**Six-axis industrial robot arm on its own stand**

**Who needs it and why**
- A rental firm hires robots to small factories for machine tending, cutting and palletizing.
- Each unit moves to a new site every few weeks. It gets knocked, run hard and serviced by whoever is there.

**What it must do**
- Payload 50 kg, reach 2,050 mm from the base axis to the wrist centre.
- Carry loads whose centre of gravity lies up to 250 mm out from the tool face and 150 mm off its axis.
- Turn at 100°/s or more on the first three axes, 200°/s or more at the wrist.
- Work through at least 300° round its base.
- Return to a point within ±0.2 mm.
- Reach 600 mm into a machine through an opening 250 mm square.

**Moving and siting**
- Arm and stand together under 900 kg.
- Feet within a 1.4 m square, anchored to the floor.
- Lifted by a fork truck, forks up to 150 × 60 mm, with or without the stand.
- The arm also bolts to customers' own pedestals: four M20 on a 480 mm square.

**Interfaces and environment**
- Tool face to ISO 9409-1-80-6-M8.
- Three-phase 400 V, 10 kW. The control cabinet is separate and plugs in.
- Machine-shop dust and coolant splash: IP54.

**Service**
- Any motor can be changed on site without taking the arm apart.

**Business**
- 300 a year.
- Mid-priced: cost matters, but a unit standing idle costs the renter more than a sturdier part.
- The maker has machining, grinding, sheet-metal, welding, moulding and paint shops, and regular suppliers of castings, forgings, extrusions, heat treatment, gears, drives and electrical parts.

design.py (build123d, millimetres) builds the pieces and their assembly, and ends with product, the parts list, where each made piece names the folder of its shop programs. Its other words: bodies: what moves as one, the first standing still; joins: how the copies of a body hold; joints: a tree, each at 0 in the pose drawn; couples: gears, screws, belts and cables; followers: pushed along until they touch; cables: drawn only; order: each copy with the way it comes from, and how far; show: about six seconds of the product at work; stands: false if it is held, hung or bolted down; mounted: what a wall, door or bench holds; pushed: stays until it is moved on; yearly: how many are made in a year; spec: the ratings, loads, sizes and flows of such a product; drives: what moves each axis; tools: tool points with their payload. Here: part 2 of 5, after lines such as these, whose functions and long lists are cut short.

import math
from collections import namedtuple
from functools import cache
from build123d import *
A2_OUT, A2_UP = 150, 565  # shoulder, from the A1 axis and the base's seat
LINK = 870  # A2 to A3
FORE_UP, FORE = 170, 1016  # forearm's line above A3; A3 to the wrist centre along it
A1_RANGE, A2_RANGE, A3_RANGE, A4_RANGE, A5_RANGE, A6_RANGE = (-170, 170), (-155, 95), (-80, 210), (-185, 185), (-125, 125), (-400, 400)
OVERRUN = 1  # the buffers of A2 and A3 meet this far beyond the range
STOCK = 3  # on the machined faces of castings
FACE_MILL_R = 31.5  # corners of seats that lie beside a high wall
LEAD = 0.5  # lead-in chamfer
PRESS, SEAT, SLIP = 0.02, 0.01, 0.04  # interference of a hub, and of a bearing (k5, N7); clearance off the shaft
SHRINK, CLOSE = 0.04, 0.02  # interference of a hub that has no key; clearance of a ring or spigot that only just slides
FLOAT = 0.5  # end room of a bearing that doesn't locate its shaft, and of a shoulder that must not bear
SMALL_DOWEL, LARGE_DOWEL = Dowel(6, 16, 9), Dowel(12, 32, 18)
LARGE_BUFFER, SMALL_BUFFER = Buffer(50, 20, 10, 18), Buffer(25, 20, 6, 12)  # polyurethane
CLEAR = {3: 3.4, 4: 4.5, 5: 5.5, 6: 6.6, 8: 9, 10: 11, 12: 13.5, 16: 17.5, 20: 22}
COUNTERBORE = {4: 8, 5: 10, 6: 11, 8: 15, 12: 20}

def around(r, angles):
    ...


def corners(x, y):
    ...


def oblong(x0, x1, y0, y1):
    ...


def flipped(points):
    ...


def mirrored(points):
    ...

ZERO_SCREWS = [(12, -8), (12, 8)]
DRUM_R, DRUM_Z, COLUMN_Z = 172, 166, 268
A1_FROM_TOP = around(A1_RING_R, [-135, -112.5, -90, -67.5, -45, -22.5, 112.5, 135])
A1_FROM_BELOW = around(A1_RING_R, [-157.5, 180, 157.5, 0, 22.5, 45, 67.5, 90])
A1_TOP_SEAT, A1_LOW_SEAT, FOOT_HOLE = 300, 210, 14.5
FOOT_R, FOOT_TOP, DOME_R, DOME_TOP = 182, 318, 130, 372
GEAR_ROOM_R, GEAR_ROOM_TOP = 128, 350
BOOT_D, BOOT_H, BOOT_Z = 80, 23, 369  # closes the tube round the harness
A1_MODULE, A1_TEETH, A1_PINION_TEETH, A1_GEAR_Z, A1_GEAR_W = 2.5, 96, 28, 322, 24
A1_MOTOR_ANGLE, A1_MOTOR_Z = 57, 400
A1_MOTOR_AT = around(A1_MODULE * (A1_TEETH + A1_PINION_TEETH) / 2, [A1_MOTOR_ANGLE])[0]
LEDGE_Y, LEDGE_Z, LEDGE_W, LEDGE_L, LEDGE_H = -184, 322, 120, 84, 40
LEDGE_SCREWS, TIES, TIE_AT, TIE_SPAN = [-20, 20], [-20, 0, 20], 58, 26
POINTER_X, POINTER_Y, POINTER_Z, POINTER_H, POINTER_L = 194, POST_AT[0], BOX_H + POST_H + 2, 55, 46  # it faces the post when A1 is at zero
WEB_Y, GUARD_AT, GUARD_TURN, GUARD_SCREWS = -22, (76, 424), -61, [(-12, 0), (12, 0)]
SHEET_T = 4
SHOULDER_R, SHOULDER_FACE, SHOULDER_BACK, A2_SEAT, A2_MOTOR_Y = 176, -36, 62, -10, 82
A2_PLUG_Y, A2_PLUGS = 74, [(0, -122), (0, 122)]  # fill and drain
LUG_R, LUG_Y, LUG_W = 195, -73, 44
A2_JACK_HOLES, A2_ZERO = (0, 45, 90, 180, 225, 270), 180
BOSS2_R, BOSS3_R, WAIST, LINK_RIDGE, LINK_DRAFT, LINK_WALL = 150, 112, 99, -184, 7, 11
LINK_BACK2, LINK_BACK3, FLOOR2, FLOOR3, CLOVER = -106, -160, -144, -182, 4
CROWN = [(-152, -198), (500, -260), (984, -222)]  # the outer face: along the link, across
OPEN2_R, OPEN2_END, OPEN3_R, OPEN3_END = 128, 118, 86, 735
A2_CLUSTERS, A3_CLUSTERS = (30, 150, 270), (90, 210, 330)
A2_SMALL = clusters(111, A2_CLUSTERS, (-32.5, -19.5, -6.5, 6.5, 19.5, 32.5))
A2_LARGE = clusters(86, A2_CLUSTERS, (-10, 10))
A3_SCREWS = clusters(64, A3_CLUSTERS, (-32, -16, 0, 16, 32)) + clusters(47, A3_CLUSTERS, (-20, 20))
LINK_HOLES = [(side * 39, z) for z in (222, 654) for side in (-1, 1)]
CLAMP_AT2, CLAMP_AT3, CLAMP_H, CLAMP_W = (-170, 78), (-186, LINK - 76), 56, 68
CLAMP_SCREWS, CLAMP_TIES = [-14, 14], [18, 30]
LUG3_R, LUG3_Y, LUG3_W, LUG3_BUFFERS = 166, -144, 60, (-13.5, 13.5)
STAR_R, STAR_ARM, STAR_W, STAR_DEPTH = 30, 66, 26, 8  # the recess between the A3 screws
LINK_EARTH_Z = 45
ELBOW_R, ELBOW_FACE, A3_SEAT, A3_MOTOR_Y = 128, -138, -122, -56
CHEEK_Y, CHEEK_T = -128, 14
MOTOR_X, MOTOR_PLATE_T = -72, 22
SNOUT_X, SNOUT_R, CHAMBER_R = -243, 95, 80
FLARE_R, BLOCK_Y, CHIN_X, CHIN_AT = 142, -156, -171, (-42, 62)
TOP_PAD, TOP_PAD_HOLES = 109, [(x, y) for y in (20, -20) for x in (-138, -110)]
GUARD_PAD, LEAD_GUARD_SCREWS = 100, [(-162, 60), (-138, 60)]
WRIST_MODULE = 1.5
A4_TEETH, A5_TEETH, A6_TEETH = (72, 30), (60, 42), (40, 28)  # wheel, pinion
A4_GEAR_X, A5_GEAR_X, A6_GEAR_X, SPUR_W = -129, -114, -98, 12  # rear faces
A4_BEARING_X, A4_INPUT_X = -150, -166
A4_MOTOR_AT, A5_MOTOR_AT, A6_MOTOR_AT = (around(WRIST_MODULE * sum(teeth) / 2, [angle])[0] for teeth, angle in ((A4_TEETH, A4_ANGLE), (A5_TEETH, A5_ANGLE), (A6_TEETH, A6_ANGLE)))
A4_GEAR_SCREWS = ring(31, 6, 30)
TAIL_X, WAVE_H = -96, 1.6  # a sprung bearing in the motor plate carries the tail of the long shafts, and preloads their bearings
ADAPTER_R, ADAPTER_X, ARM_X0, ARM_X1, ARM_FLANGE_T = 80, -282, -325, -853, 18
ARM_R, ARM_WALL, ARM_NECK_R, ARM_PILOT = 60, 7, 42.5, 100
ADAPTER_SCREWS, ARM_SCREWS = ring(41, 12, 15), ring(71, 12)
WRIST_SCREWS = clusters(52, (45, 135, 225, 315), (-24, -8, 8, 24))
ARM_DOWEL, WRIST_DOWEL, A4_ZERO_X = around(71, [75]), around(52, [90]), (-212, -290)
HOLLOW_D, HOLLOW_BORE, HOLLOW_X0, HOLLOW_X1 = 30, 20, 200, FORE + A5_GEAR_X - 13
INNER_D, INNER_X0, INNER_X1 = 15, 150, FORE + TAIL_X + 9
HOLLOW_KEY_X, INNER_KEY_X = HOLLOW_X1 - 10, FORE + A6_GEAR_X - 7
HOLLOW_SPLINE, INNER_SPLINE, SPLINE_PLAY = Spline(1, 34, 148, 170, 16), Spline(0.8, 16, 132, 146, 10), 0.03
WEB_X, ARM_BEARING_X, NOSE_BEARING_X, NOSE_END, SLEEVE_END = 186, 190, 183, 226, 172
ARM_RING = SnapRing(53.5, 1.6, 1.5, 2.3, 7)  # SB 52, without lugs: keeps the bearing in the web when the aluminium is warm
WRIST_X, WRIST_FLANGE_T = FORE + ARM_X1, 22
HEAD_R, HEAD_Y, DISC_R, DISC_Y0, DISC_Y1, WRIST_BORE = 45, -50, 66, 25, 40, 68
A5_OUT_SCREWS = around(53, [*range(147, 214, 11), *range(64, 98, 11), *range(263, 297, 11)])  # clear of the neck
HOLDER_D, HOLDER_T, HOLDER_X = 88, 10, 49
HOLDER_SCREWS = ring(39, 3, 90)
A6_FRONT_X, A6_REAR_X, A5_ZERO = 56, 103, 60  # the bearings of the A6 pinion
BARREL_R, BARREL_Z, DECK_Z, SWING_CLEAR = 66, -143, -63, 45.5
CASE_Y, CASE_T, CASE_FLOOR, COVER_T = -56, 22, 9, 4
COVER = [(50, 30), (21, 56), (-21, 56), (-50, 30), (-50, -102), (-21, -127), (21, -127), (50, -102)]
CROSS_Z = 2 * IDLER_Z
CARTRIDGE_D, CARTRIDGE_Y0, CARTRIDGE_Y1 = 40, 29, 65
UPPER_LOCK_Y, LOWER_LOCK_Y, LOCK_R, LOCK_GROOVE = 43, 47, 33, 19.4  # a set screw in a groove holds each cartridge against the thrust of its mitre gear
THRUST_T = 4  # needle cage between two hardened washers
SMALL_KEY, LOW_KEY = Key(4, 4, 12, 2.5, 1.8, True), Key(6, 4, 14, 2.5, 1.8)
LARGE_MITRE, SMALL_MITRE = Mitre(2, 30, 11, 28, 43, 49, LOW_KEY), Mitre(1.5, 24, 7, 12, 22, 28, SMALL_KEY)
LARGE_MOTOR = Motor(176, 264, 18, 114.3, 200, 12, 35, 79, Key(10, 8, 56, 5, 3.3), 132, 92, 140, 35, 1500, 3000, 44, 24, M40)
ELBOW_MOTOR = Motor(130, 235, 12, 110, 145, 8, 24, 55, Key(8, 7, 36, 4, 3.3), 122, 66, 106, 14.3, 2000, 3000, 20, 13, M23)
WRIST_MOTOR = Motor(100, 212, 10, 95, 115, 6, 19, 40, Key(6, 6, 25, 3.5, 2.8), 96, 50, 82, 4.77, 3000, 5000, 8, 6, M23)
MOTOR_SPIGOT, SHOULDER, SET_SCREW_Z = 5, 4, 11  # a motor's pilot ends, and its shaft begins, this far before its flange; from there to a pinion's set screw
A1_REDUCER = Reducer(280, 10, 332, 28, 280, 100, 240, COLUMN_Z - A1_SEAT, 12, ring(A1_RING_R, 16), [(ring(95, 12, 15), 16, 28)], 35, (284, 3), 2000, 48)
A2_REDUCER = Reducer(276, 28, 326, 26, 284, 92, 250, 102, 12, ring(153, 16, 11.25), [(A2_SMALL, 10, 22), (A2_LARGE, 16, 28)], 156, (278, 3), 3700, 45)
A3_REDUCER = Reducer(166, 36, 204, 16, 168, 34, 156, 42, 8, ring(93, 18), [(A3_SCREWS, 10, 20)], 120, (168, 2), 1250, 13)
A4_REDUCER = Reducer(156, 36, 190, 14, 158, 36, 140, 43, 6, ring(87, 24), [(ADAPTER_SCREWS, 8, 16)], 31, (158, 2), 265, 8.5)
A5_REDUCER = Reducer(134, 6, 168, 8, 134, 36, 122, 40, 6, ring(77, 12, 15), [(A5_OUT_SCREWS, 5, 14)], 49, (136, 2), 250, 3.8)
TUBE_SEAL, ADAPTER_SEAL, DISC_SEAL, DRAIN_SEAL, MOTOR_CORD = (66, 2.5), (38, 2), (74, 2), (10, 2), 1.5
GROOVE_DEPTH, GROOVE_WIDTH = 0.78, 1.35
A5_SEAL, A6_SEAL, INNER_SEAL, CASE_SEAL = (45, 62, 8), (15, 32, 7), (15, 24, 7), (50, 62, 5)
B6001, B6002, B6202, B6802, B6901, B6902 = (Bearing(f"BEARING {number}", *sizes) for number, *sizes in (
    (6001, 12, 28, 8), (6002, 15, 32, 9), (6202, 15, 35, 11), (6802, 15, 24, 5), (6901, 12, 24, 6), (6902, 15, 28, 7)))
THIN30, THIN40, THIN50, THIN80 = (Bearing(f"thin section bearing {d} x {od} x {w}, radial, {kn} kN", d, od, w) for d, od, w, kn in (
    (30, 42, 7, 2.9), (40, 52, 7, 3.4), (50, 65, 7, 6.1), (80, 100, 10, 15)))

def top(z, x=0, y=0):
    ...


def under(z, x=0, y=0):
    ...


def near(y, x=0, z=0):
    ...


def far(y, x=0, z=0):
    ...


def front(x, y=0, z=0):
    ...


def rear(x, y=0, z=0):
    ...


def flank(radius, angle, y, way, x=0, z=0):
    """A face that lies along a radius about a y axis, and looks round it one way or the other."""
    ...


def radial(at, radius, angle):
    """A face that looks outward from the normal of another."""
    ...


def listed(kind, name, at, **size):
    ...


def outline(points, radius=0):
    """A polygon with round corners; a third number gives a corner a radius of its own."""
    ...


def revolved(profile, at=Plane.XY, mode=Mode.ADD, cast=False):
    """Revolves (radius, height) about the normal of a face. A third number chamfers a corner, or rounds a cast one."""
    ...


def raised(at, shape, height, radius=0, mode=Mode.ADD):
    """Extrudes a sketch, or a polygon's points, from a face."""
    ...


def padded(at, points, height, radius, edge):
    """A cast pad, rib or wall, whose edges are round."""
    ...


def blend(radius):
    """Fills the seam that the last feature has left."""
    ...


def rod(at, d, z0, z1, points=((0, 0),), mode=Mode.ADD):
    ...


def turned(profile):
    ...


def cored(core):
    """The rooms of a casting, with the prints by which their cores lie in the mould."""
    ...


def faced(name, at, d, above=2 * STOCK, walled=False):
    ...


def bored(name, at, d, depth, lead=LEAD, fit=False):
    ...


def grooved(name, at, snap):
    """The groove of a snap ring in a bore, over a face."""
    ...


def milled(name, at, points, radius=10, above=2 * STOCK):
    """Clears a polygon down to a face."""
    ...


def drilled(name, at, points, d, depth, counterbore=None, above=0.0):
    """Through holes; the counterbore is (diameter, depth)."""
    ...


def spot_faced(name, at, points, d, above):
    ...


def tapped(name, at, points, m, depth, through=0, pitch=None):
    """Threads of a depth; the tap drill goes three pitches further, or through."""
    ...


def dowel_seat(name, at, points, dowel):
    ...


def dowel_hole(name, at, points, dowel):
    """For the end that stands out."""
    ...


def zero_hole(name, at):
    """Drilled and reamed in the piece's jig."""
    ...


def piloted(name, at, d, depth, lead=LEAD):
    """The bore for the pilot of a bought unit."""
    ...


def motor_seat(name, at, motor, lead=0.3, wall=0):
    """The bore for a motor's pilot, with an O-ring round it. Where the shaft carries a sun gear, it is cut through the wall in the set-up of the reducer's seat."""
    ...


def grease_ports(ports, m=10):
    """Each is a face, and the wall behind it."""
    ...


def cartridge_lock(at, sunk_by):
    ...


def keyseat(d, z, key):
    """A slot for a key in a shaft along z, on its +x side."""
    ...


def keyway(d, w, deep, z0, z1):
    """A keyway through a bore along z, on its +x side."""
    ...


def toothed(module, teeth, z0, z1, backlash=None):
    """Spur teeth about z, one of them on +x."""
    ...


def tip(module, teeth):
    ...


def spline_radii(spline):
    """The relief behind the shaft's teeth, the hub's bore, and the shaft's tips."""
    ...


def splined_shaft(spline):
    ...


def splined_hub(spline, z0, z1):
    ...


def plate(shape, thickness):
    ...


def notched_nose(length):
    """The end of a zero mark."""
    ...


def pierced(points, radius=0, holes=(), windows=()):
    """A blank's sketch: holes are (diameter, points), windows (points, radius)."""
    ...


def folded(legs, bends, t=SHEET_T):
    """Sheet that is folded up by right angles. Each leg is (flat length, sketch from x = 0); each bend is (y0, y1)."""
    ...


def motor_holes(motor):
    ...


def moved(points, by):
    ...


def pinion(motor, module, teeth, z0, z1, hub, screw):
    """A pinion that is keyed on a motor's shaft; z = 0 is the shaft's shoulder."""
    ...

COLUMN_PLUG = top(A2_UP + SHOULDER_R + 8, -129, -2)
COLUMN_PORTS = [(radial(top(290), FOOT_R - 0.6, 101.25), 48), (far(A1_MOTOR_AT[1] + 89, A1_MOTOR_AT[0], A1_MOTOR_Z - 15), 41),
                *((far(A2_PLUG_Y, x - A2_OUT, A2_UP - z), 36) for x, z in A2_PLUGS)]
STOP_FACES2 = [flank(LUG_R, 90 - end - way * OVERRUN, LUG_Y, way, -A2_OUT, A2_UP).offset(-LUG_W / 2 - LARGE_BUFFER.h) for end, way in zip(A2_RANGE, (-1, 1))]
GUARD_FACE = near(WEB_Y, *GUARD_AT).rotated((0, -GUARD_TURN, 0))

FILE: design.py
@cache
def column_casting():
    with BuildPart() as part:
        shoulder, low = far(0, -A2_OUT, A2_UP), COLUMN_Z - STOCK
        # Dished foot
        revolved([(0, low), (FOOT_R, low), (FOOT_R - 1, FOOT_TOP + 1.5, 18), (DOME_R + 1, DOME_TOP + 1, 40), (0, DOME_TOP + 4)], cast=True)
        # Shoulder housing on its pedestal
        toe, heel = (-174, 283), moved(around(SHOULDER_R - 0.2, [213.6]), (-A2_OUT, A2_UP))[0]
        with BuildSketch(mode=Mode.PRIVATE) as side:
            with Locations((-A2_OUT, A2_UP)):
                Circle(SHOULDER_R)
            add(outline([heel, toe, (-60, 300), (-60, A2_UP)]))
        raised(near(SHOULDER_BACK), side.sketch, SHOULDER_BACK + 26)
        revolved([(0, SHOULDER_FACE - STOCK), (SHOULDER_R - 7, SHOULDER_FACE - STOCK), (SHOULDER_R, -26), (0, -26)], shoulder)
        revolved([(0, SHOULDER_BACK), (SHOULDER_R, SHOULDER_BACK), (SHOULDER_R - 7, SHOULDER_BACK + 6, 12), (110, SHOULDER_BACK + 12, 60), (0, SHOULDER_BACK + 12)], shoulder, cast=True)
        rod(shoulder, 24, SHOULDER_BACK, A2_PLUG_Y, A2_PLUGS)
        raised(shoulder.offset(SHOULDER_BACK), corners(91, 91), A2_MOTOR_Y + STOCK - SHOULDER_BACK, 14)
        blend(8)
        # The front wall spreads toward the foot
        slope = Vector(toe[0] - heel[0], 0, toe[1] - heel[1])
        wall = Plane((heel[0], 0, heel[1]), slope, slope.cross(Vector(0, 1, 0)))
        padded(wall, [(0, -25), (70, -39, 60), (slope.length, -45), (slope.length, 45), (170, 112), (10, 61)], 15, 6, 4)
        # Rear web with its rim, and the window of the harness
        edge = [(10, 625), (29, 583), (61, 516), (119, 476), (140, 434), (170, 322)]
        padded(near(2), [(-70, 625), *edge, (-70, 322)], 2 - WEB_Y, 6, 4)
        blend(3)
        padded(near(4), [*edge[1:], (150, 322), (122, 428), (106, 462), (46, 503), (14, 570)], 50, 6, 4)
        # Platform of the A1 motor
        mx, my = A1_MOTOR_AT
        platform = [(COLUMN_Z + 22, 0.8, 50, 45), (A1_MOTOR_Z - 75, 1, 62, 50), (A1_MOTOR_Z - 30, 1, 89, 18), (A1_MOTOR_Z + STOCK, 1, 89, 18)]
        loft([top(z, mx * out, my * out).location * outline(corners(half, half), r) for z, out, half, r in platform], ruled=True)
        raised(top(A1_MOTOR_Z + STOCK, mx, my), corners(94, 94), 400, 10, Mode.SUBTRACT)
        raised(near(30), [(-56, DOME_TOP + 6), (50, DOME_TOP + 6), (50, 420), (4, 460), (-20, 425)], 70, 12, Mode.SUBTRACT)
        # Stop blocks, lifting pad, and the pads of the plug and the brackets
        for stop, deep in zip(STOP_FACES2, (58, 40)):
            side = stop.y_dir.Y
            loft([stop.offset(-back).location * outline(oblong(-27, 25, *sorted((side * -out, side * 58))), 4) for back, out in ((0, 25), (10, 25), (deep, 0))], ruled=True)
        crown = A2_UP + SHOULDER_R
        padded(top(crown - 20), oblong(-205, -150, -24, 4), 38, 8, 3)
        blend(5)
        padded(top(crown - 20), oblong(-146, -112, -25, 12), 28, 4, 2)
        raised(near(LEDGE_Y + 14), oblong(-34, 34, COLUMN_Z + 8, FOOT_TOP - 4), 14 + STOCK, 4)
        raised(near(POINTER_Y + 18), [(140, COLUMN_Z + 4), (POINTER_X + STOCK, COLUMN_Z + 4), (POINTER_X + STOCK, FOOT_TOP - 12), (140, FOOT_TOP + 12)], 36, 2)
        # Gear rooms
        with BuildPart(mode=Mode.SUBTRACT) as core:
            revolved([(0, low - 20), (A1_REDUCER.pilot / 2 - STOCK, low - 20), (A1_REDUCER.pilot / 2 - STOCK, low - 1), (GEAR_ROOM_R + 6, FOOT_TOP, 20),
                      (GEAR_ROOM_R - 2, GEAR_ROOM_TOP - 1, 3), (70, GEAR_ROOM_TOP + 8, 4), (62, GEAR_ROOM_TOP - 5), (33, GEAR_ROOM_TOP - 5), (33, 390), (0, 390)], cast=True)
            revolved([(0, 312), (44, 312, 8), (52, A1_MOTOR_Z + 5), (52, A1_MOTOR_Z + 20), (0, A1_MOTOR_Z + 20)], top(0, mx, my), cast=True)
            revolved([(0, -56), (A2_REDUCER.flange / 2 - 2, -56), (A2_REDUCER.flange / 2 - 2, A2_SEAT - STOCK, 3), (135, A2_SEAT - STOCK),
                      (135, 28, 12), (112, 54, 12), (52, 62, 4), (52, 102), (0, 102)], shoulder, cast=True)
            raised(near(48), [(-244, 500), (-244, 440), (-184, 350), (-140, 386), (-80, 394), (-80, 500)], 24, 10)
        cored(core)
    return part.part


def make_column():
    with BuildPart() as part:
        add(column_casting())
        below, motor = under(COLUMN_Z), top(A1_MOTOR_Z, *A1_MOTOR_AT)
        faced("underside", below, 2 * FOOT_R + 8)
        piloted("pilot of the A1 reducer", below, A1_REDUCER.pilot, A1_REDUCER.pilot_l + 2)
        bearing = A1_GEAR_Z + A1_GEAR_W + 2
        faced("bearing boss", under(bearing), 134, 8)
        bored("seat of the centre gear's bearing", under(bearing), 100, 10)
        bored("seat of the lip seal", under(bearing + 10), 90, BOOT_Z - bearing - 10)
        bored("seat of the harness boot", under(BOOT_Z), BOOT_D, 10)
        tapped("screws from below", below, flipped(A1_FROM_BELOW), 12, 25)
        milled("seat of the A1 motor", motor, oblong(-93, 160, -93, 93), FACE_MILL_R)
        motor_seat("A1 motor", motor, LARGE_MOTOR)
        tapped("A1 motor screws", motor, motor_holes(LARGE_MOTOR), 12, 20)
        drilled("screws from above", top(A1_TOP_SEAT), A1_FROM_TOP, FOOT_HOLE, A1_TOP_SEAT - COLUMN_Z, (COUNTERBORE[12], 0), 66)
        tapped("spare port, blind", COLUMN_PLUG, [(0, 0)], 10, 10, pitch=1)
        face = near(SHOULDER_FACE, -A2_OUT, A2_UP)
        seat = near(A2_SEAT, -A2_OUT, A2_UP)
        faced("shoulder", face, 2 * SHOULDER_R - 8, 12)
        bored("room of the A2 reducer's flange", face, A2_REDUCER.flange + 2, A2_SEAT - SHOULDER_FACE, 0)
        piloted("pilot of the A2 reducer", seat, A2_REDUCER.pilot, A2_REDUCER.pilot_l + 2)
        tapped("A2 reducer screws", seat, A2_REDUCER.holes, 12, 22)
        milled("pad of the harness ledge", under(FOOT_TOP), oblong(-56, 56, -LEDGE_Y, 20 - LEDGE_Y), 9.5, FOOT_TOP - COLUMN_Z)
        tapped("ledge screws", near(LEDGE_Y), [(x, LEDGE_Z - 28) for x in LEDGE_SCREWS], 6, 12)
        back = far(A2_MOTOR_Y, -A2_OUT, A2_UP)
        milled("face of the A2 motor", back, corners(104, 104))
        motor_seat("A2 motor", back, LARGE_MOTOR, wall=24)
        tapped("A2 motor screws", back, motor_holes(LARGE_MOTOR), 12, 20, 30)
        grease_ports(COLUMN_PORTS)
        milled("pad of the zero pointer", under(FOOT_TOP), oblong(POINTER_X, POINTER_X + 20, -POINTER_Y - 40, -POINTER_Y + 40), 9.5, FOOT_TOP - COLUMN_Z)
        tapped("pointer screws", rear(POINTER_X, POINTER_Y), [(y, POINTER_Z + POINTER_H - x) for x, y in ZERO_SCREWS], 5, 10)
        tapped("guard screws", GUARD_FACE, GUARD_SCREWS, 6, 12)
        zero_hole("A2", radial(near(-14, -A2_OUT, A2_UP), SHOULDER_R, A2_ZERO))
    return part.part


def make_harness_ledge():
    with BuildPart() as part:
        leg, shelf, half = LEDGE_H - 2 * SHEET_T, LEDGE_L - 2 * SHEET_T, LEDGE_W / 2
        slots = [(oblong(x - 2, x + 2, y - 5, y + 5), 1) for y in TIES for x in (TIE_AT - 2 * SHEET_T + side * TIE_SPAN / 2 for side in (-1, 1))]
        folded([(leg, pierced([(0, -34), (leg, -34, 0), (leg, 34, 0), (0, 34)], 4, [(CLEAR[6], [(LEDGE_H - 28, y) for y in LEDGE_SCREWS])])),
                (shelf, pierced(oblong(0, shelf, -half, half), 4, windows=slots))], [(-34, 34)])
    return part.part


def make_zero_pointer():
    with BuildPart() as part:
        leg, nose = POINTER_H - 2 * SHEET_T, POINTER_L - 2 * SHEET_T
        folded([(leg, pierced([(0, -16), (leg, -16, 0), (leg, 16, 0), (0, 16)], 3, [(CLEAR[5], ZERO_SCREWS)])), (nose, notched_nose(nose))], [(-16, 16)])
    return part.part


def make_harness_guard():  # keeps the harness off the edge of the window
    with BuildPart() as part:
        plate(pierced([(-25, 14), (-25, -36), (-5, -36), (-5, -14), (25, -14), (25, 14)], 4, [(CLEAR[6], GUARD_SCREWS)]), SHEET_T)
    return part.part


# ---------------------------------------------------------------- Link arm: z runs from A2 to A3

LUG_FACES = [rear(LUG_W / 2, LUG_Y, LUG_R), front(-LUG_W / 2, LUG_Y, LUG_R)]
LUG3_FACES = [rear(LUG3_W / 2, LUG3_Y, LINK - LUG3_R), front(-LUG3_W / 2, LUG3_Y, LINK - LUG3_R)]


def crown(z):
    """Where the outer face lies."""
    arc = Edge.make_three_point_arc(*CROWN)
    return arc.arc_center.Y - math.sqrt(arc.radius**2 - (z - arc.arc_center.X) ** 2)


@cache
def waist():
    """Radius and height of the middle of the hollow arc that touches both bosses."""
    low, high = 500, 20000
    for _ in range(50):
        radius = (low + high) / 2
        z2, z3 = (math.sqrt((r + radius) ** 2 - (WAIST + radius) ** 2) for r in (BOSS2_R, BOSS3_R))
        low, high = (radius, high) if z2 + z3 < LINK else (low, radius)
    return radius, z2


def half_width(z):
    radius, middle = waist()
    return WAIST + radius - math.sqrt(radius**2 - (z - middle) ** 2)


def link_outline():
    radius, middle = waist()
    centre = Vector(WAIST + radius, middle)
    low, high = (boss + (centre - boss).normalized() * r for boss, r in ((Vector(0, 0), BOSS2_R), (Vector(0, LINK), BOSS3_R)))
    with BuildSketch() as shape:
        with BuildLine():
            ThreePointArc((-low.X, low.Y), (0, -BOSS2_R), low)
            ThreePointArc(low, (WAIST, middle), high)
            ThreePointArc(high, (0, LINK + BOSS3_R), (-high.X, high.Y))
            ThreePointArc((-high.X, high.Y), (-WAIST, middle), (-low.X, low.Y))
        make_face()
    return shape.sketch


def opening(r, end, half):
    """A round opening that runs out to a straight end."""
    touch = math.atan2(abs(end), half) - math.acos(r / math.hypot(half, end))
    x, z = r * math.cos(touch), math.copysign(1, end) * r * math.sin(touch)
    with BuildSketch() as shape:
        with BuildLine():
            ThreePointArc((-x, z), (0, -math.copysign(r, end)), (x, z))
            Polyline((x, z), (half, end), (-half, end), (-x, z))
        make_face()
        fillet([v for v in shape.vertices() if abs(v.Y - end) < 0.01], 16)
    return shape.sketch


def link_back(z):
    return -160 + 24 * max(0, 1 - (z - 100) / 450) ** 2


@cache
def link_casting():
    with BuildPart() as part:
        # Drafted from a ridge, with a crowned outer face
        raised(near(LINK_BACK2 + STOCK), link_outline(), LINK_BACK2 + STOCK - LINK_RIDGE)
        extrude(near(LINK_RIDGE).location * link_outline(), 85, dir=(0, -1, 0), taper=LINK_DRAFT)
        with BuildSketch(Plane.YZ):
            with BuildLine():
                arc = ThreePointArc(*[(y, z) for z, y in CROWN])
                Polyline(arc @ 1, (-300, CROWN[2][0]), (-300, CROWN[0][0]), arc @ 0)
            make_face()
        extrude(amount=200, both=True, mode=Mode.SUBTRACT)
        fillet(part.faces().filter_by(lambda f: f.normal_at().Y < -0.9).sort_by(SortBy.AREA)[-1].edges(), 10)
        # The back is relieved between the bosses
        with BuildPart(mode=Mode.SUBTRACT):
            stations = (30, 150, 300, 450, 600, 750, 860)
            loft([top(z).location * outline([(-w - 20, y - 20), (-w + 26, y), (w - 26, y), (w + 20, y - 20), (w + 20, -90), (-w - 20, -90)])
                  for z, w, y in ((z, half_width(z), link_back(z)) for z in stations)])
            rod(far(0), 2 * BOSS2_R + 0.6, -200, -80, mode=Mode.SUBTRACT)
            rod(far(0, 0, LINK), 2 * BOSS3_R + 0.6, -200, -80, mode=Mode.SUBTRACT)
        rod(far(0, 0, LINK), 2 * BOSS3_R + 8, LINK_BACK3 + STOCK, -80, mode=Mode.SUBTRACT)
        # Stop lugs, and the lug of the zero mark
        lug = [(-156, BOSS2_R - 15), (-110, BOSS2_R - 15), (-110, BOSS2_R + 5), (LUG_Y + 25, LUG_R - 27), (LUG_Y + 25, LUG_R + 27), (-156, LUG_R + 72)]
        padded(rear(-LUG_W / 2), lug, LUG_W, 4, 2)
        padded(far(-165, 0, LINK - LUG3_R), corners(LUG3_W / 2, 27), 165 + LUG3_Y + 13, 2, 1)
        blend(3)
        padded(near(-100), [(-104, 176), (-92, 176), (-88, 126), (-106, 126)], 50, 3, 2)
        # Name panel: a flat let into the crown
        raised(rear(-50), [(crown(275) - 0.3, 275), (crown(395) + 2.5, 395), (crown(515) - 0.3, 515), (-280, 515), (-280, 275)], 100, mode=Mode.SUBTRACT)
        # Hollow from opening to opening
        rooms = [(z, half_width(z) - LINK_WALL - 6, crown(z) + LINK_WALL, link_back(z) - LINK_WALL - 2) for z in (100, 200, 320, 450, 600, 770)]
        with BuildPart(mode=Mode.SUBTRACT) as core:
            loft([top(z).location * outline(oblong(-w, w, y0, y1), 18) for z, w, y0, y1 in rooms])
            raised(near(FLOOR2 - CLOVER), opening(OPEN2_R, OPEN2_END, 72), 130)
            raised(near(FLOOR3 - CLOVER, 0, LINK), opening(OPEN3_R, OPEN3_END - LINK, 58), 90)
        cored(core)
        padded(far(-170), oblong(-50, 50, -LUG_R - 80, -LUG_R + 45), 18, 10, 3)  # backs the stop lug
        half = math.degrees(math.asin(STAR_W / 2 / STAR_ARM)), math.degrees(math.asin(STAR_W / 2 / STAR_R))
        star = [around(r, [middle + 60 + turn])[0] for middle in A3_CLUSTERS for r, turn in ((STAR_R, -half[1]), (STAR_ARM, -half[0]), (STAR_ARM, half[0]), (STAR_R, half[1]))]
        raised(near(FLOOR3 - CLOVER + STAR_DEPTH, 0, LINK), star, STAR_DEPTH + 1, 4, Mode.SUBTRACT)
        # Ribs between the screw clusters, and the pad of the harness clamp
        for angle in (210, 330):
            rib = flank(OPEN2_R, angle, FLOOR2, 1).offset(-7)
            raised(rib, [(-38, 0), (5, 0), (5, -44), (-4, -44), (-38, -8)], 14)
            blend(3)
        raised(near(FLOOR2), oblong(-26, 26, CLAMP_AT2[1] - 13, CLAMP_AT2[1] + 13), FLOOR2 - CLAMP_AT2[0] + STOCK, 6)
        blend(4)
    return part.part


def screw_bed(middle, half, r0, r1):
    """The sector in which a cluster of screws is seated."""
    return [*around(r0, (middle + half, middle, middle - half)), *around(r1, (middle - half, middle - half / 2, middle, middle + half / 2, middle + half))]


def make_link_arm():
    with BuildPart() as part:
        add(link_casting())
        for back, z, r, reducer, face in ((LINK_BACK2, 0, BOSS2_R, A2_REDUCER, A2_SEAT), (LINK_BACK3, LINK, BOSS3_R, A3_REDUCER, A3_SEAT)):
            faced("back of the boss", far(back, 0, z), 2 * r + 6)
            piloted("pilot of the reducer's output", far(back, 0, z), reducer.hub, back - face + reducer.face)
        for middle in A2_CLUSTERS:
            milled("bed of the A2 screws", near(FLOOR2), screw_bed(middle, 39, 70, OPEN2_R - 2), 9.5, CLOVER + 1)
        for middle in A3_CLUSTERS:
            milled("bed of the A3 screws", near(FLOOR3, 0, LINK), screw_bed(middle, 43, 36, 79), 9.5, CLOVER + 1)
        drilled("A2 screws", near(FLOOR2), A2_SMALL, CLEAR[10], LINK_BACK2 - FLOOR2)
        drilled("A2 screws", near(FLOOR2), A2_LARGE, CLEAR[16], LINK_BACK2 - FLOOR2)
        drilled("A3 screws", near(FLOOR3, 0, LINK), A3_SCREWS, CLEAR[10], LINK_BACK3 - FLOOR3)
        drilled("tooling hole", near(FLOOR3 - CLOVER + STAR_DEPTH, 0, LINK), [(0, 0)], 17.5, LINK_BACK3 - FLOOR3 + CLOVER - STAR_DEPTH)
        milled("pad of the harness clamp", near(CLAMP_AT2[0], 0, CLAMP_AT2[1]), corners(36, 24))
        for y, z in (CLAMP_AT2, CLAMP_AT3):
            tapped("harness clamp screws", near(y, 0, z), [(x, 0) for x in CLAMP_SCREWS], 6, 11)
        milled("seat of the earth lug", near(FLOOR2, 0, LINK_EARTH_Z), oblong(-11, 11, -32, 10), 9.5, CLOVER + 1)
        tapped("earth screw", near(FLOOR2), [(0, LINK_EARTH_Z)], 4, 9)
        tapped("A2 buffers", LUG_FACES[0], [(0, 0)], LARGE_BUFFER.m, LUG_W, LUG_W)
        for face in LUG3_FACES:
            tapped("A3 buffers", face, [(0, z) for z in LUG3_BUFFERS], SMALL_BUFFER.m, SMALL_BUFFER.stud + 2)
        zero_hole("A2", radial(near(LINK_BACK2 - 14), BOSS2_R, A2_ZERO))
        zero_hole("A3", radial(near(LINK_BACK3 - 12, 0, LINK), BOSS3_R, 0))
        for x, z in LINK_HOLES:
            tapped("holes for the user's fittings", near(crown(z) - 0.5), [(x, z)], 8, LINK_WALL + 2, LINK_WALL + 2)
    return part.part


def make_harness_clamp():
    with BuildPart() as part:
        foot, upright, bridge = CLAMP_W - 2 * SHEET_T - 10, CLAMP_H - 4 * SHEET_T, CLAMP_W - 2 * SHEET_T
        holes = [(CLEAR[6], [(foot + 2 * SHEET_T - CLAMP_W / 2 + x, 0) for x in CLAMP_SCREWS])]
        y0, y1 = 10, 38
        slots = [(moved(corners(2, 3), (CLAMP_W / 2 - 2 * SHEET_T + side * TIE_SPAN / 2, y)), 1) for y in CLAMP_TIES for side in (-1, 1)]
        folded([(foot, pierced([(0, -11), (foot, -11, 0), (foot, 11, 0), (0, 11)], 3, holes)),
                (upright, outline([(0, -11), (0, 11), (upright - 30, 11), (upright - 6, y1), (upright, y1), (upright, y0), (upright - 20, -11)])),
                (bridge, pierced([(0, y0, 0), (bridge, y0), (bridge, y1), (0, y1, 0)], 3, windows=slots))], [(-11, 11), (y0, y1)])
    return part.part


# ---------------------------------------------------------------- Elbow: A3 is y, the forearm points to -x

ELBOW_PORTS = [(near(-102, -190, FORE_UP), 22), (far(SNOUT_R - 0.3, -190, FORE_UP), 14), *((radial(near(-80), ELBOW_R - 2.7, angle), 48) for angle in (270, 330))]
LUG3_REACH = LUG3_W / 2 + SMALL_BUFFER.h
STOP_FACES3 = [flank(LUG3_R, 270 + end - way * OVERRUN, LUG3_Y, way).offset(-LUG3_REACH) for end, way in zip(A3_RANGE, (1, -1))]
WRIST_MOTORS_AT = [A4_MOTOR_AT, A5_MOTOR_AT, A6_MOTOR_AT]
WRIST_MOTOR_SCREWS = [p for y, z in WRIST_MOTORS_AT for p in moved(motor_holes(WRIST_MOTOR), (-y, FORE_UP + z))]
# These holes go through, so that screws can hold the casting while it is machined
PLATE_HOLES, DRUM_HOLES = [WRIST_MOTOR_SCREWS[k] for k in (0, 5, 8, 9)], [A3_REDUCER.holes[k] for k in (0, 4, 12, 15)]


def stop_block(inner, outer):
    """The sector between the two faces that the A3 buffers meet."""  # its length follows from the range
    (a, b), (c, d) = ([(p.X, p.Z) for p in (face.from_local_coords((math.sqrt(r**2 - LUG3_REACH**2) - LUG3_R, 0, 0)) for r in (inner, outer))] for face in STOP_FACES3)
    with BuildSketch() as sector:
        with BuildLine():
            Polyline(a, b)
            RadiusArc(b, d, outer)
            Polyline(d, c)
            RadiusArc(c, a, -inner)
        make_face()
    return sector.sketch


@cache
def elbow_casting():
    with BuildPart() as part:
        axis, plate_x, back = front(0, 0, FORE_UP), MOTOR_X - MOTOR_PLATE_T - 4, A3_MOTOR_Y - 2
        # Drum of the A3 reducer, with a skirt round the front of its motor
        revolved([(0, ELBOW_FACE - STOCK), (ELBOW_R - 14, ELBOW_FACE - STOCK), (ELBOW_R - 1, CHEEK_Y - 2, 8), (ELBOW_R, CHEEK_Y + 12),
                  (ELBOW_R - 4, back), (84, back), (83, A3_MOTOR_Y + STOCK), (0, A3_MOTOR_Y + STOCK)], far(0), cast=True)
        skirt = far(0).location * Rot(0, 0, 85) * Plane.XZ.location * outline([(ELBOW_R - 15, back - 6), (ELBOW_R - 4.5, back - 6), (116, 20, 4), (106, 20, 4)])
        revolve(skirt, Axis.Y, 125)
        # Cheek and motor plate
        raised(near(CHEEK_Y + CHEEK_T), [(plate_x, 60, 0), (plate_x, 264, 4), (MOTOR_X, 264, 6), (-24, 212, 30), (24, 208, 40), (102, 74, 0), (0, 0, 0)], CHEEK_T)
        blend(4)
        flare = far(0).location * Rot(0, 0, -140) * Plane.XZ.location * outline([(ELBOW_R - 8, ELBOW_FACE + 1), (FLARE_R, CHEEK_Y), (FLARE_R, CHEEK_Y + CHEEK_T), (ELBOW_R - 8, CHEEK_Y + CHEEK_T)])
        revolve(flare, Axis.Y, 88)
        raised(rear(plate_x), [(CHEEK_Y + 1, 60, 0), (58, 66), (58, 100), (112, 160), (112, 276), (-108, 276), (CHEEK_Y + 1, 262, 0)], MOTOR_X + STOCK - plate_x, 8)
        # Snout, with bulges over the upper pinions
        revolved([(0, -SNOUT_X + STOCK), (SNOUT_R, -SNOUT_X + STOCK), (SNOUT_R, 222), (SNOUT_R - 1.5, 221), (SNOUT_R + 1, 170), (SNOUT_R + 6, -plate_x - 2), (0, -plate_x - 2)], axis)
        blend(4)
        for (y, z), reach in ((A4_MOTOR_AT, 186), (A5_MOTOR_AT, 152)):
            revolved([(0, -plate_x - 1), (47, -plate_x - 1), (43, reach, 16), (0, reach)], front(0, -y, FORE_UP + z), cast=True)
            blend(4)
        # Chin between snout and drum, and the ribs
        chin = [(10, -120, -138, -100), (122, -110, -196, -80), (152, -97, -150, -80)]
        loft([top(z).location * outline([(side, CHEEK_Y + 1), (nose, -48, 12), (nose, 20, 8), (tail, 20), (tail, CHEEK_Y + 1)]) for z, side, nose, tail in chin], ruled=True)
        raised(front(-110), oblong(-CHIN_AT[0] - 36, -CHIN_AT[0] + 36, CHIN_AT[1] - 42, 90), -CHIN_X - 110, 5)
        for z, reach, nose in ((FORE_UP, -158, -108), (250, -146, -84)):
            padded(top(z - 7), [(plate_x + 8, CHEEK_Y + 2), (plate_x - 6, CHEEK_Y + 2), (reach, nose), (reach, -50), (plate_x + 8, -50)], 14, 5, 3)
        # Pads and the stop block
        padded(near(-85, -190, FORE_UP), corners(18, 18), 17, 5, 2)
        blend(4)
        padded(top(FORE_UP + 80), oblong(-198, -182, -32, 32), 27, 7.5, 2)
        blend(4)
        raised(top(FORE_UP + 80), oblong(-150, plate_x + 2, -50, 50), TOP_PAD - 80, 6)
        blend(2)
        padded(top(FORE_UP + GUARD_PAD - 12), oblong(-172, -128, 44, 68), 12, 4, 1)
        loft([near(y).location * stop_block(*radii) for y, radii in ((BLOCK_Y, (129, 197)), (CHEEK_Y + 2, (123, 197)), (-62, (110, 123)))], ruled=True)
        padded(flank(ELBOW_R, -84, -105, 1), oblong(-12, 11, -14, 14), 34, 4, 2)
        # Gear rooms
        with BuildPart(mode=Mode.SUBTRACT) as core:
            revolved([(0, 264), (A4_REDUCER.pilot / 2 - STOCK, 264), (A4_REDUCER.pilot / 2 - STOCK, 206), (CHAMBER_R + 2, 196), (CHAMBER_R + 6, 104, 5),
                      (CHAMBER_R - 2, -plate_x - 3, 5), (0, -plate_x - 3)], axis, cast=True)
            for (y, z), r, reach in zip(WRIST_MOTORS_AT, (36, 36, 27), (175, 141, 122)):
                revolved([(0, 60), (37, 60), (37, 80), (r, 82), (r - 1, reach, 8), (0, reach)], front(0, -y, FORE_UP + z), cast=True)
            revolved([(0, -160), (A3_REDUCER.flange / 2 - 2, -160), (A3_REDUCER.flange / 2 - 2, A3_SEAT - STOCK), (A3_REDUCER.pilot / 2 - STOCK, A3_SEAT - STOCK),
                      (A3_REDUCER.pilot / 2 - STOCK, -76, 4), (51, -75), (51, -40), (0, -40)], far(0), cast=True)
        cored(core)
        rod(axis, B6002.outside + 12, -plate_x - 4, -TAIL_X + STOCK)
    return part.part

def make_elbow_housing():
    with BuildPart() as part:
        add(elbow_casting())
        faced("face of the drum", near(ELBOW_FACE), 2 * ELBOW_R - 16)
        bored("room of the A3 reducer's flange", near(ELBOW_FACE), A3_REDUCER.flange + 2, A3_SEAT - ELBOW_FACE, 0)
        piloted("pilot of the A3 reducer", near(A3_SEAT), A3_REDUCER.pilot, A3_REDUCER.pilot_l + 2)
        tapped("A3 reducer screws", near(A3_SEAT), [p for p in A3_REDUCER.holes if p not in DRUM_HOLES], 8, 17)
        tapped("A3 reducer screws", near(A3_SEAT), DRUM_HOLES, 8, 17, A3_MOTOR_Y - 2 - A3_SEAT)
        grease_ports(ELBOW_PORTS)
        faced("seat of the A3 motor", far(A3_MOTOR_Y), 170, walled=True)
        motor_seat("A3 motor", far(A3_MOTOR_Y), ELBOW_MOTOR, wall=21)
        tapped("A3 motor screws", far(A3_MOTOR_Y), motor_holes(ELBOW_MOTOR), 8, 16, 21)
        snout = front(SNOUT_X, 0, FORE_UP)
        faced("face of the snout", snout, 2 * SNOUT_R + 6)
        piloted("pilot of the A4 reducer", snout, A4_REDUCER.pilot, A4_REDUCER.pilot_l + 8)
        faced("boss of the tail bearing", front(TAIL_X, 0, FORE_UP), B6002.outside + 16)
        bored("seat of the tail bearing", front(TAIL_X, 0, FORE_UP), B6002.outside, B6002.width + WAVE_H)
        tapped("A4 reducer screws", snout, A4_REDUCER.holes, 6, 14)
        tapped("ledge screws", front(CHIN_X), [(-CHIN_AT[0] + x, CHIN_AT[1] - 28) for x in LEDGE_SCREWS], 6, 12)
        milled("seat of the upper motors", rear(MOTOR_X), oblong(-112, 185, 167, 290), FACE_MILL_R, STOCK + 1)
        milled("seat of the lower motor", rear(MOTOR_X), oblong(-52, 185, 45, 205), FACE_MILL_R, STOCK + 1)
        for y, z in WRIST_MOTORS_AT[:2]:
            motor_seat("upper motor", rear(MOTOR_X, -y, FORE_UP + z), WRIST_MOTOR)
        motor_seat("lower motor", rear(MOTOR_X, 0, FORE_UP + A6_MOTOR_AT[1]), WRIST_MOTOR, 0)  # no lead-in beside the drum
        tapped("wrist motor screws", rear(MOTOR_X), [p for p in WRIST_MOTOR_SCREWS if p not in PLATE_HOLES], 6, 13)
        tapped("wrist motor screws", rear(MOTOR_X), PLATE_HOLES, 6, 13, MOTOR_PLATE_T + 4)
        tapped("holes for the user's fittings", top(FORE_UP + TOP_PAD), TOP_PAD_HOLES, 6, 10)
        tapped("lead guard screws", top(FORE_UP + GUARD_PAD), LEAD_GUARD_SCREWS, 5, 7.5)
        zero_hole("A3", radial(near(-100), ELBOW_R - 1.1, 0))
        zero_hole("A4", far(SNOUT_R - 1, A4_ZERO_X[0], FORE_UP))
    return part.part


def make_lead_guard():  # keeps the arch of leads back from the turning forearm
    with BuildPart() as part:
        plate(pierced([(-128, 53), (-128, 68), (-185, 68, 6), (-185, 86), (-198, 86), (-198, 53, 10)], 4, [(CLEAR[5], LEAD_GUARD_SCREWS)]), SHEET_T)
    return part.part


def pinion_length(gear_x):
    return MOTOR_X - SHOULDER - gear_x + SPUR_W + 1


def wrist_pinion(teeth, gear_x):
    end = pinion_length(gear_x)
    return pinion(WRIST_MOTOR, WRIST_MODULE, teeth[1], end - SPUR_W - 2, end, 34, 6)


def make_a4_pinion():
    return wrist_pinion(A4_TEETH, A4_GEAR_X)


def make_a5_pinion():
    return wrist_pinion(A5_TEETH, A5_GEAR_X)


def make_a6_pinion():
    return wrist_pinion(A6_TEETH, A6_GEAR_X)


def make_a4_centre_gear():
    with BuildPart() as part:
        r, seat, step, end = tip(WRIST_MODULE, A4_TEETH[0]), THIN30.outside / 2, A4_GEAR_X - A4_BEARING_X, A4_GEAR_X - A4_INPUT_X
        turned([(23.5, 0, LEAD), (r, 0, LEAD), (r, SPUR_W, LEAD), (38, SPUR_W), (38, end, LEAD), (25 - SLIP / 2, end), (25 - SLIP / 2, end + 2.5, LEAD), (19, end + 2.5, LEAD),
                (19, step + THIN30.width), (seat, step + THIN30.width), (seat, step, LEAD), (23.5, step)])
        drilled("screws", under(0), A4_GEAR_SCREWS, CLEAR[5], end, (COUNTERBORE[5], 5.5))
        toothed(WRIST_MODULE, A4_TEETH[0], 0, SPUR_W)
    return part.part


def make_a5_shaft_gear():
    with BuildPart() as part:
        r, bore, seat, end = tip(WRIST_MODULE, A5_TEETH[0]), (HOLLOW_D - PRESS) / 2, B6202.outside / 2, A5_GEAR_X - A4_BEARING_X
        turned([(seat, 0, LEAD), (r, 0, LEAD), (r, SPUR_W, LEAD), (22, SPUR_W), (22, end - 1.5, LEAD), (18.5, end - 1.5), (18.5, end), (bore, end, LEAD), (bore, B6202.width), (seat, B6202.width)])
        keyway(HOLLOW_D, LOW_KEY.w, LOW_KEY.hub, B6202.width, end)
        toothed(WRIST_MODULE, A5_TEETH[0], 0, SPUR_W)
    return part.part


def make_a6_shaft_gear():
    with BuildPart() as part:
        r, bore, start, end = tip(WRIST_MODULE, A6_TEETH[0]), (INNER_D - PRESS) / 2, A6_GEAR_X - TAIL_X, A6_GEAR_X - A5_GEAR_X
        turned([(bore, start, LEAD), (10.5, start), (10.5, 0), (r, 0, LEAD), (r, SPUR_W, LEAD), (10.5, SPUR_W), (10.5, end), (bore, end, LEAD)])
        keyway(INNER_D, SMALL_KEY.w, SMALL_KEY.hub, start, end)
        toothed(WRIST_MODULE, A6_TEETH[0], 0, SPUR_W)
    return part.part


# ---------------------------------------------------------------- Forearm


def make_forearm_adapter():
    with BuildPart() as part:
        length, deep, pilot = ADAPTER_X - ARM_X0, ADAPTER_X - SNOUT_X + A4_REDUCER.face, (ARM_PILOT - SLIP) / 2
        wall, floor = ADAPTER_SEAL[0] / 2 + ADAPTER_SEAL[1], deep + GROOVE_DEPTH * ADAPTER_SEAL[1]
        turned([(A4_REDUCER.hub / 2, 0, LEAD), (ADAPTER_R, 0, 1), (ADAPTER_R, length, 1), (pilot, length), (pilot, length + 4, LEAD), (23.5, length + 4, LEAD),
                (23.5, length - 4), (18, length - 4), (18, floor), (wall, floor), (wall, deep), (A4_REDUCER.hub / 2, deep)])
        drilled("A4 output screws", top(length + 4), ADAPTER_SCREWS, CLEAR[8], length + 4 - deep, (COUNTERBORE[8], length + 4 - deep - 16))
        tapped("forearm screws", top(length), ARM_SCREWS, 8, 20)
        dowel_seat("dowel", top(length), ARM_DOWEL, SMALL_DOWEL)
        zero_hole("A4", radial(top(ADAPTER_X - A4_ZERO_X[1]), ADAPTER_R, 180))
    return part.part


@cache
def forearm_casting():
    with BuildPart() as part:
        start, end, neck = -ARM_X0, -ARM_X1, ARM_NECK_R - 8
        web, hole = FORE - WEB_X, THIN40.bore / 2 + 1  # carries the long shafts
        along, mouth = front(0).rotated((90, 0, 0)), ARM_PILOT / 2 - STOCK
        revolved([(0, start - STOCK), (ADAPTER_R, start - STOCK), (ADAPTER_R, start + ARM_FLANGE_T, 1.5), (ARM_R + 0.5, start + ARM_FLANGE_T, 2.5), (ARM_R, 742, 40),
                  (ARM_NECK_R, 792, 40), (ARM_NECK_R, end - ARM_FLANGE_T, 2), (ARM_R, end - ARM_FLANGE_T, 1.5), (ARM_R, end + STOCK), (0, end + STOCK)], along, cast=True)
        for angle in (0, 90, 180, 270):
            rib = Plane(Rot(angle, 0, 0) * near(7).location)
            raised(rib, [(-736, ARM_R - 4), (-736, ARM_R - 1), (-end + ARM_FLANGE_T - 2, ARM_R - 1), (-end + ARM_FLANGE_T - 2, ARM_NECK_R - 3), (-792, ARM_NECK_R - 3)], 14)
        for x in (-715, -415):
            padded(top(ARM_R - 14), oblong(x - 8, x + 8, -32, 32), 24, 7.5, 1.5)
            blend(4)
        with BuildPart(mode=Mode.SUBTRACT) as core:
            revolved([(0, end + 22), (neck, end + 22), (neck, web + STOCK + 1, 2), (hole, web + STOCK), (hole, web - 17), (neck, web - 19, 3), (neck, 790, 40),
                      (ARM_R - ARM_WALL, 738, 30), (ARM_R - ARM_WALL, start + 30, 10), (mouth, start + 16), (mouth, start - 22), (0, start - 22)], along, cast=True)
        cored(core)
    return part.part


def make_forearm_tube():
    with BuildPart() as part:
        add(forearm_casting())
        faced("rear flange", rear(ARM_X0), 2 * ADAPTER_R + 6)
        bored("pilot of the adapter", rear(ARM_X0), ARM_PILOT, 6)
        drilled("forearm screws", rear(ARM_X0), ARM_SCREWS, CLEAR[8], ARM_FLANGE_T)
        faced("front flange", front(ARM_X1), 2 * ARM_R + 6)
        bored("pilot of the wrist", front(ARM_X1), HOLDER_D, 5)
        drilled("wrist screws", front(ARM_X1), WRIST_SCREWS, CLEAR[6], ARM_FLANGE_T)
        dowel_hole("dowel of the adapter", rear(ARM_X0), mirrored(ARM_DOWEL), SMALL_DOWEL)
        dowel_seat("dowel of the wrist", front(ARM_X1), WRIST_DOWEL, SMALL_DOWEL)
        web, deep = front(WEB_X - FORE), ARM_BEARING_X + THIN40.width - WEB_X
        bored("face of the web", web.offset(2 * STOCK), 62, 2 * STOCK, 0)
        bored("seat of the long shafts' bearing", web, THIN40.outside - PRESS, deep)
        bored("way of the long shafts", web.offset(-deep), 48, 10, 0)
        grooved("groove of the snap ring", front(ARM_BEARING_X - FORE), ARM_RING)
        tapped("holes for the user's fittings", top(ARM_R + 10), [(x, y) for x in (-715, -415) for y in (-24, 24)], 6, 10)
    return part.part


def long_shaft(d, bore, x0, x1, key, key_x):
    """Of stock that is sold ground to size. z is measured from the wrist centre."""
    with BuildPart() as part:
        profile = [(bore / 2, x0), (d / 2, x0, LEAD), (d / 2, x1, LEAD), (bore / 2, x1)]
        listed("ground", "", Plane.XY, profile=profile)
        revolved(profile)
        keyseat(d, key_x, key)
    return part.part


def make_a5_hollow_shaft():
    return long_shaft(HOLLOW_D, HOLLOW_BORE, HOLLOW_X0, HOLLOW_X1, LOW_KEY, HOLLOW_KEY_X)


def make_a6_inner_shaft():
    return long_shaft(INNER_D, 0, INNER_X0, INNER_X1, SMALL_KEY, INNER_KEY_X)


def make_hollow_shaft_nose():  # shrunk on; runs in the forearm's web, and carries and seals the inner shaft
    with BuildPart() as part:
        (relief, _, tips), (*_, x0, x1, run_out) = spline_radii(HOLLOW_SPLINE), HOLLOW_SPLINE
        journal, bore, seat, floor = (THIN40.bore - CLOSE) / 2, (HOLLOW_D - SHRINK) / 2, (B6802.outside - SEAT) / 2, NOSE_BEARING_X + B6802.width
        turned([(12.5, x0, LEAD), (tips, x0, 1.5), (tips, x1), (relief, x1), (relief, x1 + run_out), (journal, x1 + run_out, 1), (journal, NOSE_END, LEAD), (bore, NOSE_END, LEAD),
                (bore, HOLLOW_X0), (10.5, HOLLOW_X0), (10.5, floor), (seat, floor), (seat, SLEEVE_END + 2), (12.5, SLEEVE_END + 1)])
        splined_shaft(HOLLOW_SPLINE)
    return part.part


def make_inner_shaft_sleeve():  # shrunk on
    with BuildPart() as part:
        hub, bore, x0 = spline_radii(INNER_SPLINE)[1], (INNER_D - SHRINK) / 2, INNER_SPLINE.x0
        turned([(hub, x0, 1.5), (11, x0, LEAD), (11, SLEEVE_END, LEAD), (bore, SLEEVE_END, LEAD), (bore, INNER_X0), (hub, INNER_X0)])
        splined_hub(INNER_SPLINE, x0, INNER_X0)
    return part.part


# ---------------------------------------------------------------- Wrist: the origin is its centre

WRIST_PORTS = [(radial(near(0), HEAD_R - 0.8, angle), 9) for angle in (180, 270)]
SWING_PORTS = [(radial(top(CROSS_Z - 15), BARREL_R - 0.3, angle), 44) for angle in (35, 145)]
UPPER_LOCK, LOWER_LOCK = radial(near(-UPPER_LOCK_Y), LOCK_R, 330), radial(near(-LOWER_LOCK_Y, 0, CROSS_Z), LOCK_R, 0)
CASE_PORTS = [(rear(COVER[0][0], z, CASE_FLOOR + 5.5), 13) for z in (0, -72)]


@cache
def wrist_casting():
    with BuildPart() as part:
        revolved([(0, 0), (ARM_NECK_R, 0), (ARM_NECK_R, WRIST_X - WRIST_FLANGE_T, 2), (ARM_R, WRIST_X - WRIST_FLANGE_T, 2),
                  (ARM_R, WRIST_X + STOCK), (0, WRIST_X + STOCK)], rear(0), cast=True)
        revolved([(0, HEAD_Y - STOCK), (HEAD_R - 6, HEAD_Y - STOCK), (HEAD_R - 1.5, HEAD_Y + 10, 15), (HEAD_R, DISC_Y0 - STOCK, 3), (DISC_R - 4, DISC_Y0 - STOCK, 3),
                  (DISC_R, DISC_Y0 + 4, 6), (DISC_R, DISC_Y1 + 3 + STOCK), (0, DISC_Y1 + 3 + STOCK)], far(0), cast=True)
        blend(2)
        # Pad on the near side of the neck, and the ribs behind the flange
        padded(near(-30), oblong(50, 74, -9, 9), 19, 3, 1.5)
        blend(3)
        padded(near(-30), oblong(66, WRIST_X - 30, -8, 8), 15, 3, 2)
        blend(3)
        for angle in (0, 90, 180, 270):
            raised(Plane(Rot(angle, 0, 0) * near(9).location), [(WRIST_X - 45, 38), (WRIST_X - 43, 47), (WRIST_X - 26, ARM_R - 1.5), (WRIST_X - 18, ARM_R - 1.5), (WRIST_X - 18, 38)], 18)
        # Gear room
        with BuildPart(mode=Mode.SUBTRACT) as core:
            revolved([(0, 0), (WRIST_BORE / 2 + 0.5, 0), (WRIST_BORE / 2 + 0.5, 112), (WRIST_BORE / 2 - STOCK, 120), (WRIST_BORE / 2 - STOCK, 180), (0, 180)], rear(0))
            revolved([(0, -70), (CARTRIDGE_D / 2 - STOCK, -70), (CARTRIDGE_D / 2 - STOCK, -35.5), (WRIST_BORE / 2 + 1.5, -35.5), (WRIST_BORE / 2 + 1.5, 60), (0, 60)], far(0))
        cored(core)
    return part.part


def make_wrist_body():
    with BuildPart() as part:
        add(wrist_casting())
        flange = rear(WRIST_X)
        faced("flange", flange, 2 * ARM_R + 6)
        bored("room of the holder's flange", flange, HOLDER_D + 0.4, HOLDER_T - 4, 0)
        bored("seat of the bearing holder", flange.offset(4 - HOLDER_T), WRIST_BORE, 46)
        tapped("wrist screws", flange, WRIST_SCREWS, 6, 14, WRIST_FLANGE_T)
        tapped("holder screws", flange.offset(4 - HOLDER_T), flipped(HOLDER_SCREWS), 4, 9)
        dowel_hole("dowel", flange, WRIST_DOWEL, SMALL_DOWEL)
        zero_hole("A5", radial(near(DISC_Y1 - 5), DISC_R, A5_ZERO - 90))
        faced("rim of the disc", far(DISC_Y1 + 3), 2 * DISC_R + 6)
        piloted("pilot of the A5 reducer's output", far(DISC_Y1 + 3), A5_REDUCER.hub, 3)
        bored("seat of the O-ring", far(DISC_Y1), DISC_SEAL[0] + 2 * DISC_SEAL[1], GROOVE_DEPTH * DISC_SEAL[1], 0)
        faced("side of the head", near(HEAD_Y), 2 * HEAD_R)
        bored("seat of the cartridge", near(HEAD_Y), CARTRIDGE_D, 20)
        drilled("A5 output screws", far(DISC_Y1), A5_OUT_SCREWS, CLEAR[5], DISC_Y1 - DISC_Y0 + STOCK)
        spot_faced("seats of the A5 output screws", near(DISC_Y0 + 2), A5_OUT_SCREWS, 9.5, 8)
        cartridge_lock(UPPER_LOCK, 11)
        grease_ports(WRIST_PORTS)
    return part.part


def make_bearing_holder():  # z is measured from the wrist centre
    with BuildPart() as part:
        fit, seat, end, pilot = (WRIST_BORE - SLIP) / 2, (THIN40.outside - SEAT) / 2, WRIST_X + 4, (HOLDER_D - SLIP) / 2
        lip, floor = A5_SEAL[1] / 2, end - 1 - A5_SEAL[2]
        turned([(seat, HOLDER_X, LEAD), (32, HOLDER_X, 1), (32, 113), (fit, 116), (fit, end - HOLDER_T), (pilot, end - HOLDER_T, LEAD),
                (pilot, end, LEAD), (lip, end, LEAD), (lip, floor), (27, floor), (27, 108), (seat, 107), (seat, 100), (24, 100), (24, 56), (seat, 56)])
        drilled("screws", top(end), flipped(HOLDER_SCREWS), CLEAR[4], HOLDER_T, (COUNTERBORE[4], 4.5))
    return part.part


def make_a5_pinion_shaft():
    with BuildPart() as part:
        nose, seat, track, hub = (LARGE_MITRE.bore + PRESS) / 2, (THIN40.bore + SEAT) / 2, A5_SEAL[0] / 2, spline_radii(HOLLOW_SPLINE)[1]
        start, end, (first, second) = SMALL_MITRE.back + THRUST_T, HOLLOW_SPLINE.x1, ((bearing.outside - SEAT) / 2 for bearing in (B6902, B6002))
        turned([(8.5, start), (nose, start, LEAD), (nose, HOLDER_X), (seat, HOLDER_X, LEAD), (seat, 107), (track, 107), (track, end, 1.5), (hub, end, 1.5),
                (hub, A6_REAR_X + 20), (second, A6_REAR_X + 19), (second, A6_REAR_X - 1), (14.5, A6_REAR_X - 1), (14.5, A6_FRONT_X + 10), (first, A6_FRONT_X + 9),
                (first, A6_FRONT_X), (10.5, A6_FRONT_X), (10.5, A6_FRONT_X - 1), (8.5, A6_FRONT_X - 1)])
        keyseat(LARGE_MITRE.bore, key_place(LARGE_MITRE), LOW_KEY)
        splined_hub(HOLLOW_SPLINE, HOLLOW_SPLINE.x0 - 2, end)
    return part.part


def make_a6_pinion_shaft():
    with BuildPart() as part:
        nose, seat, step, collar = (SMALL_MITRE.bore + PRESS) / 2, (B6902.bore + SEAT) / 2, SMALL_MITRE.back + THRUST_T + FLOAT, A6_FRONT_X + B6902.width
        (relief, _, tips), (*_, x0, x1, run_out) = spline_radii(INNER_SPLINE), INNER_SPLINE
        turned([(0, 14.5), (nose, 14.5, LEAD), (nose, step), (seat, step, 0.3), (seat, collar), (9.3, collar), (9.3, A6_REAR_X), (seat, A6_REAR_X),
                (seat, x0 - run_out, 0.3), (relief, x0 - run_out), (relief, x0), (tips, x0), (tips, x1, 1), (0, x1)])
        keyseat(SMALL_MITRE.bore, key_place(SMALL_MITRE), SMALL_KEY)
        splined_shaft(INNER_SPLINE)
    return part.part
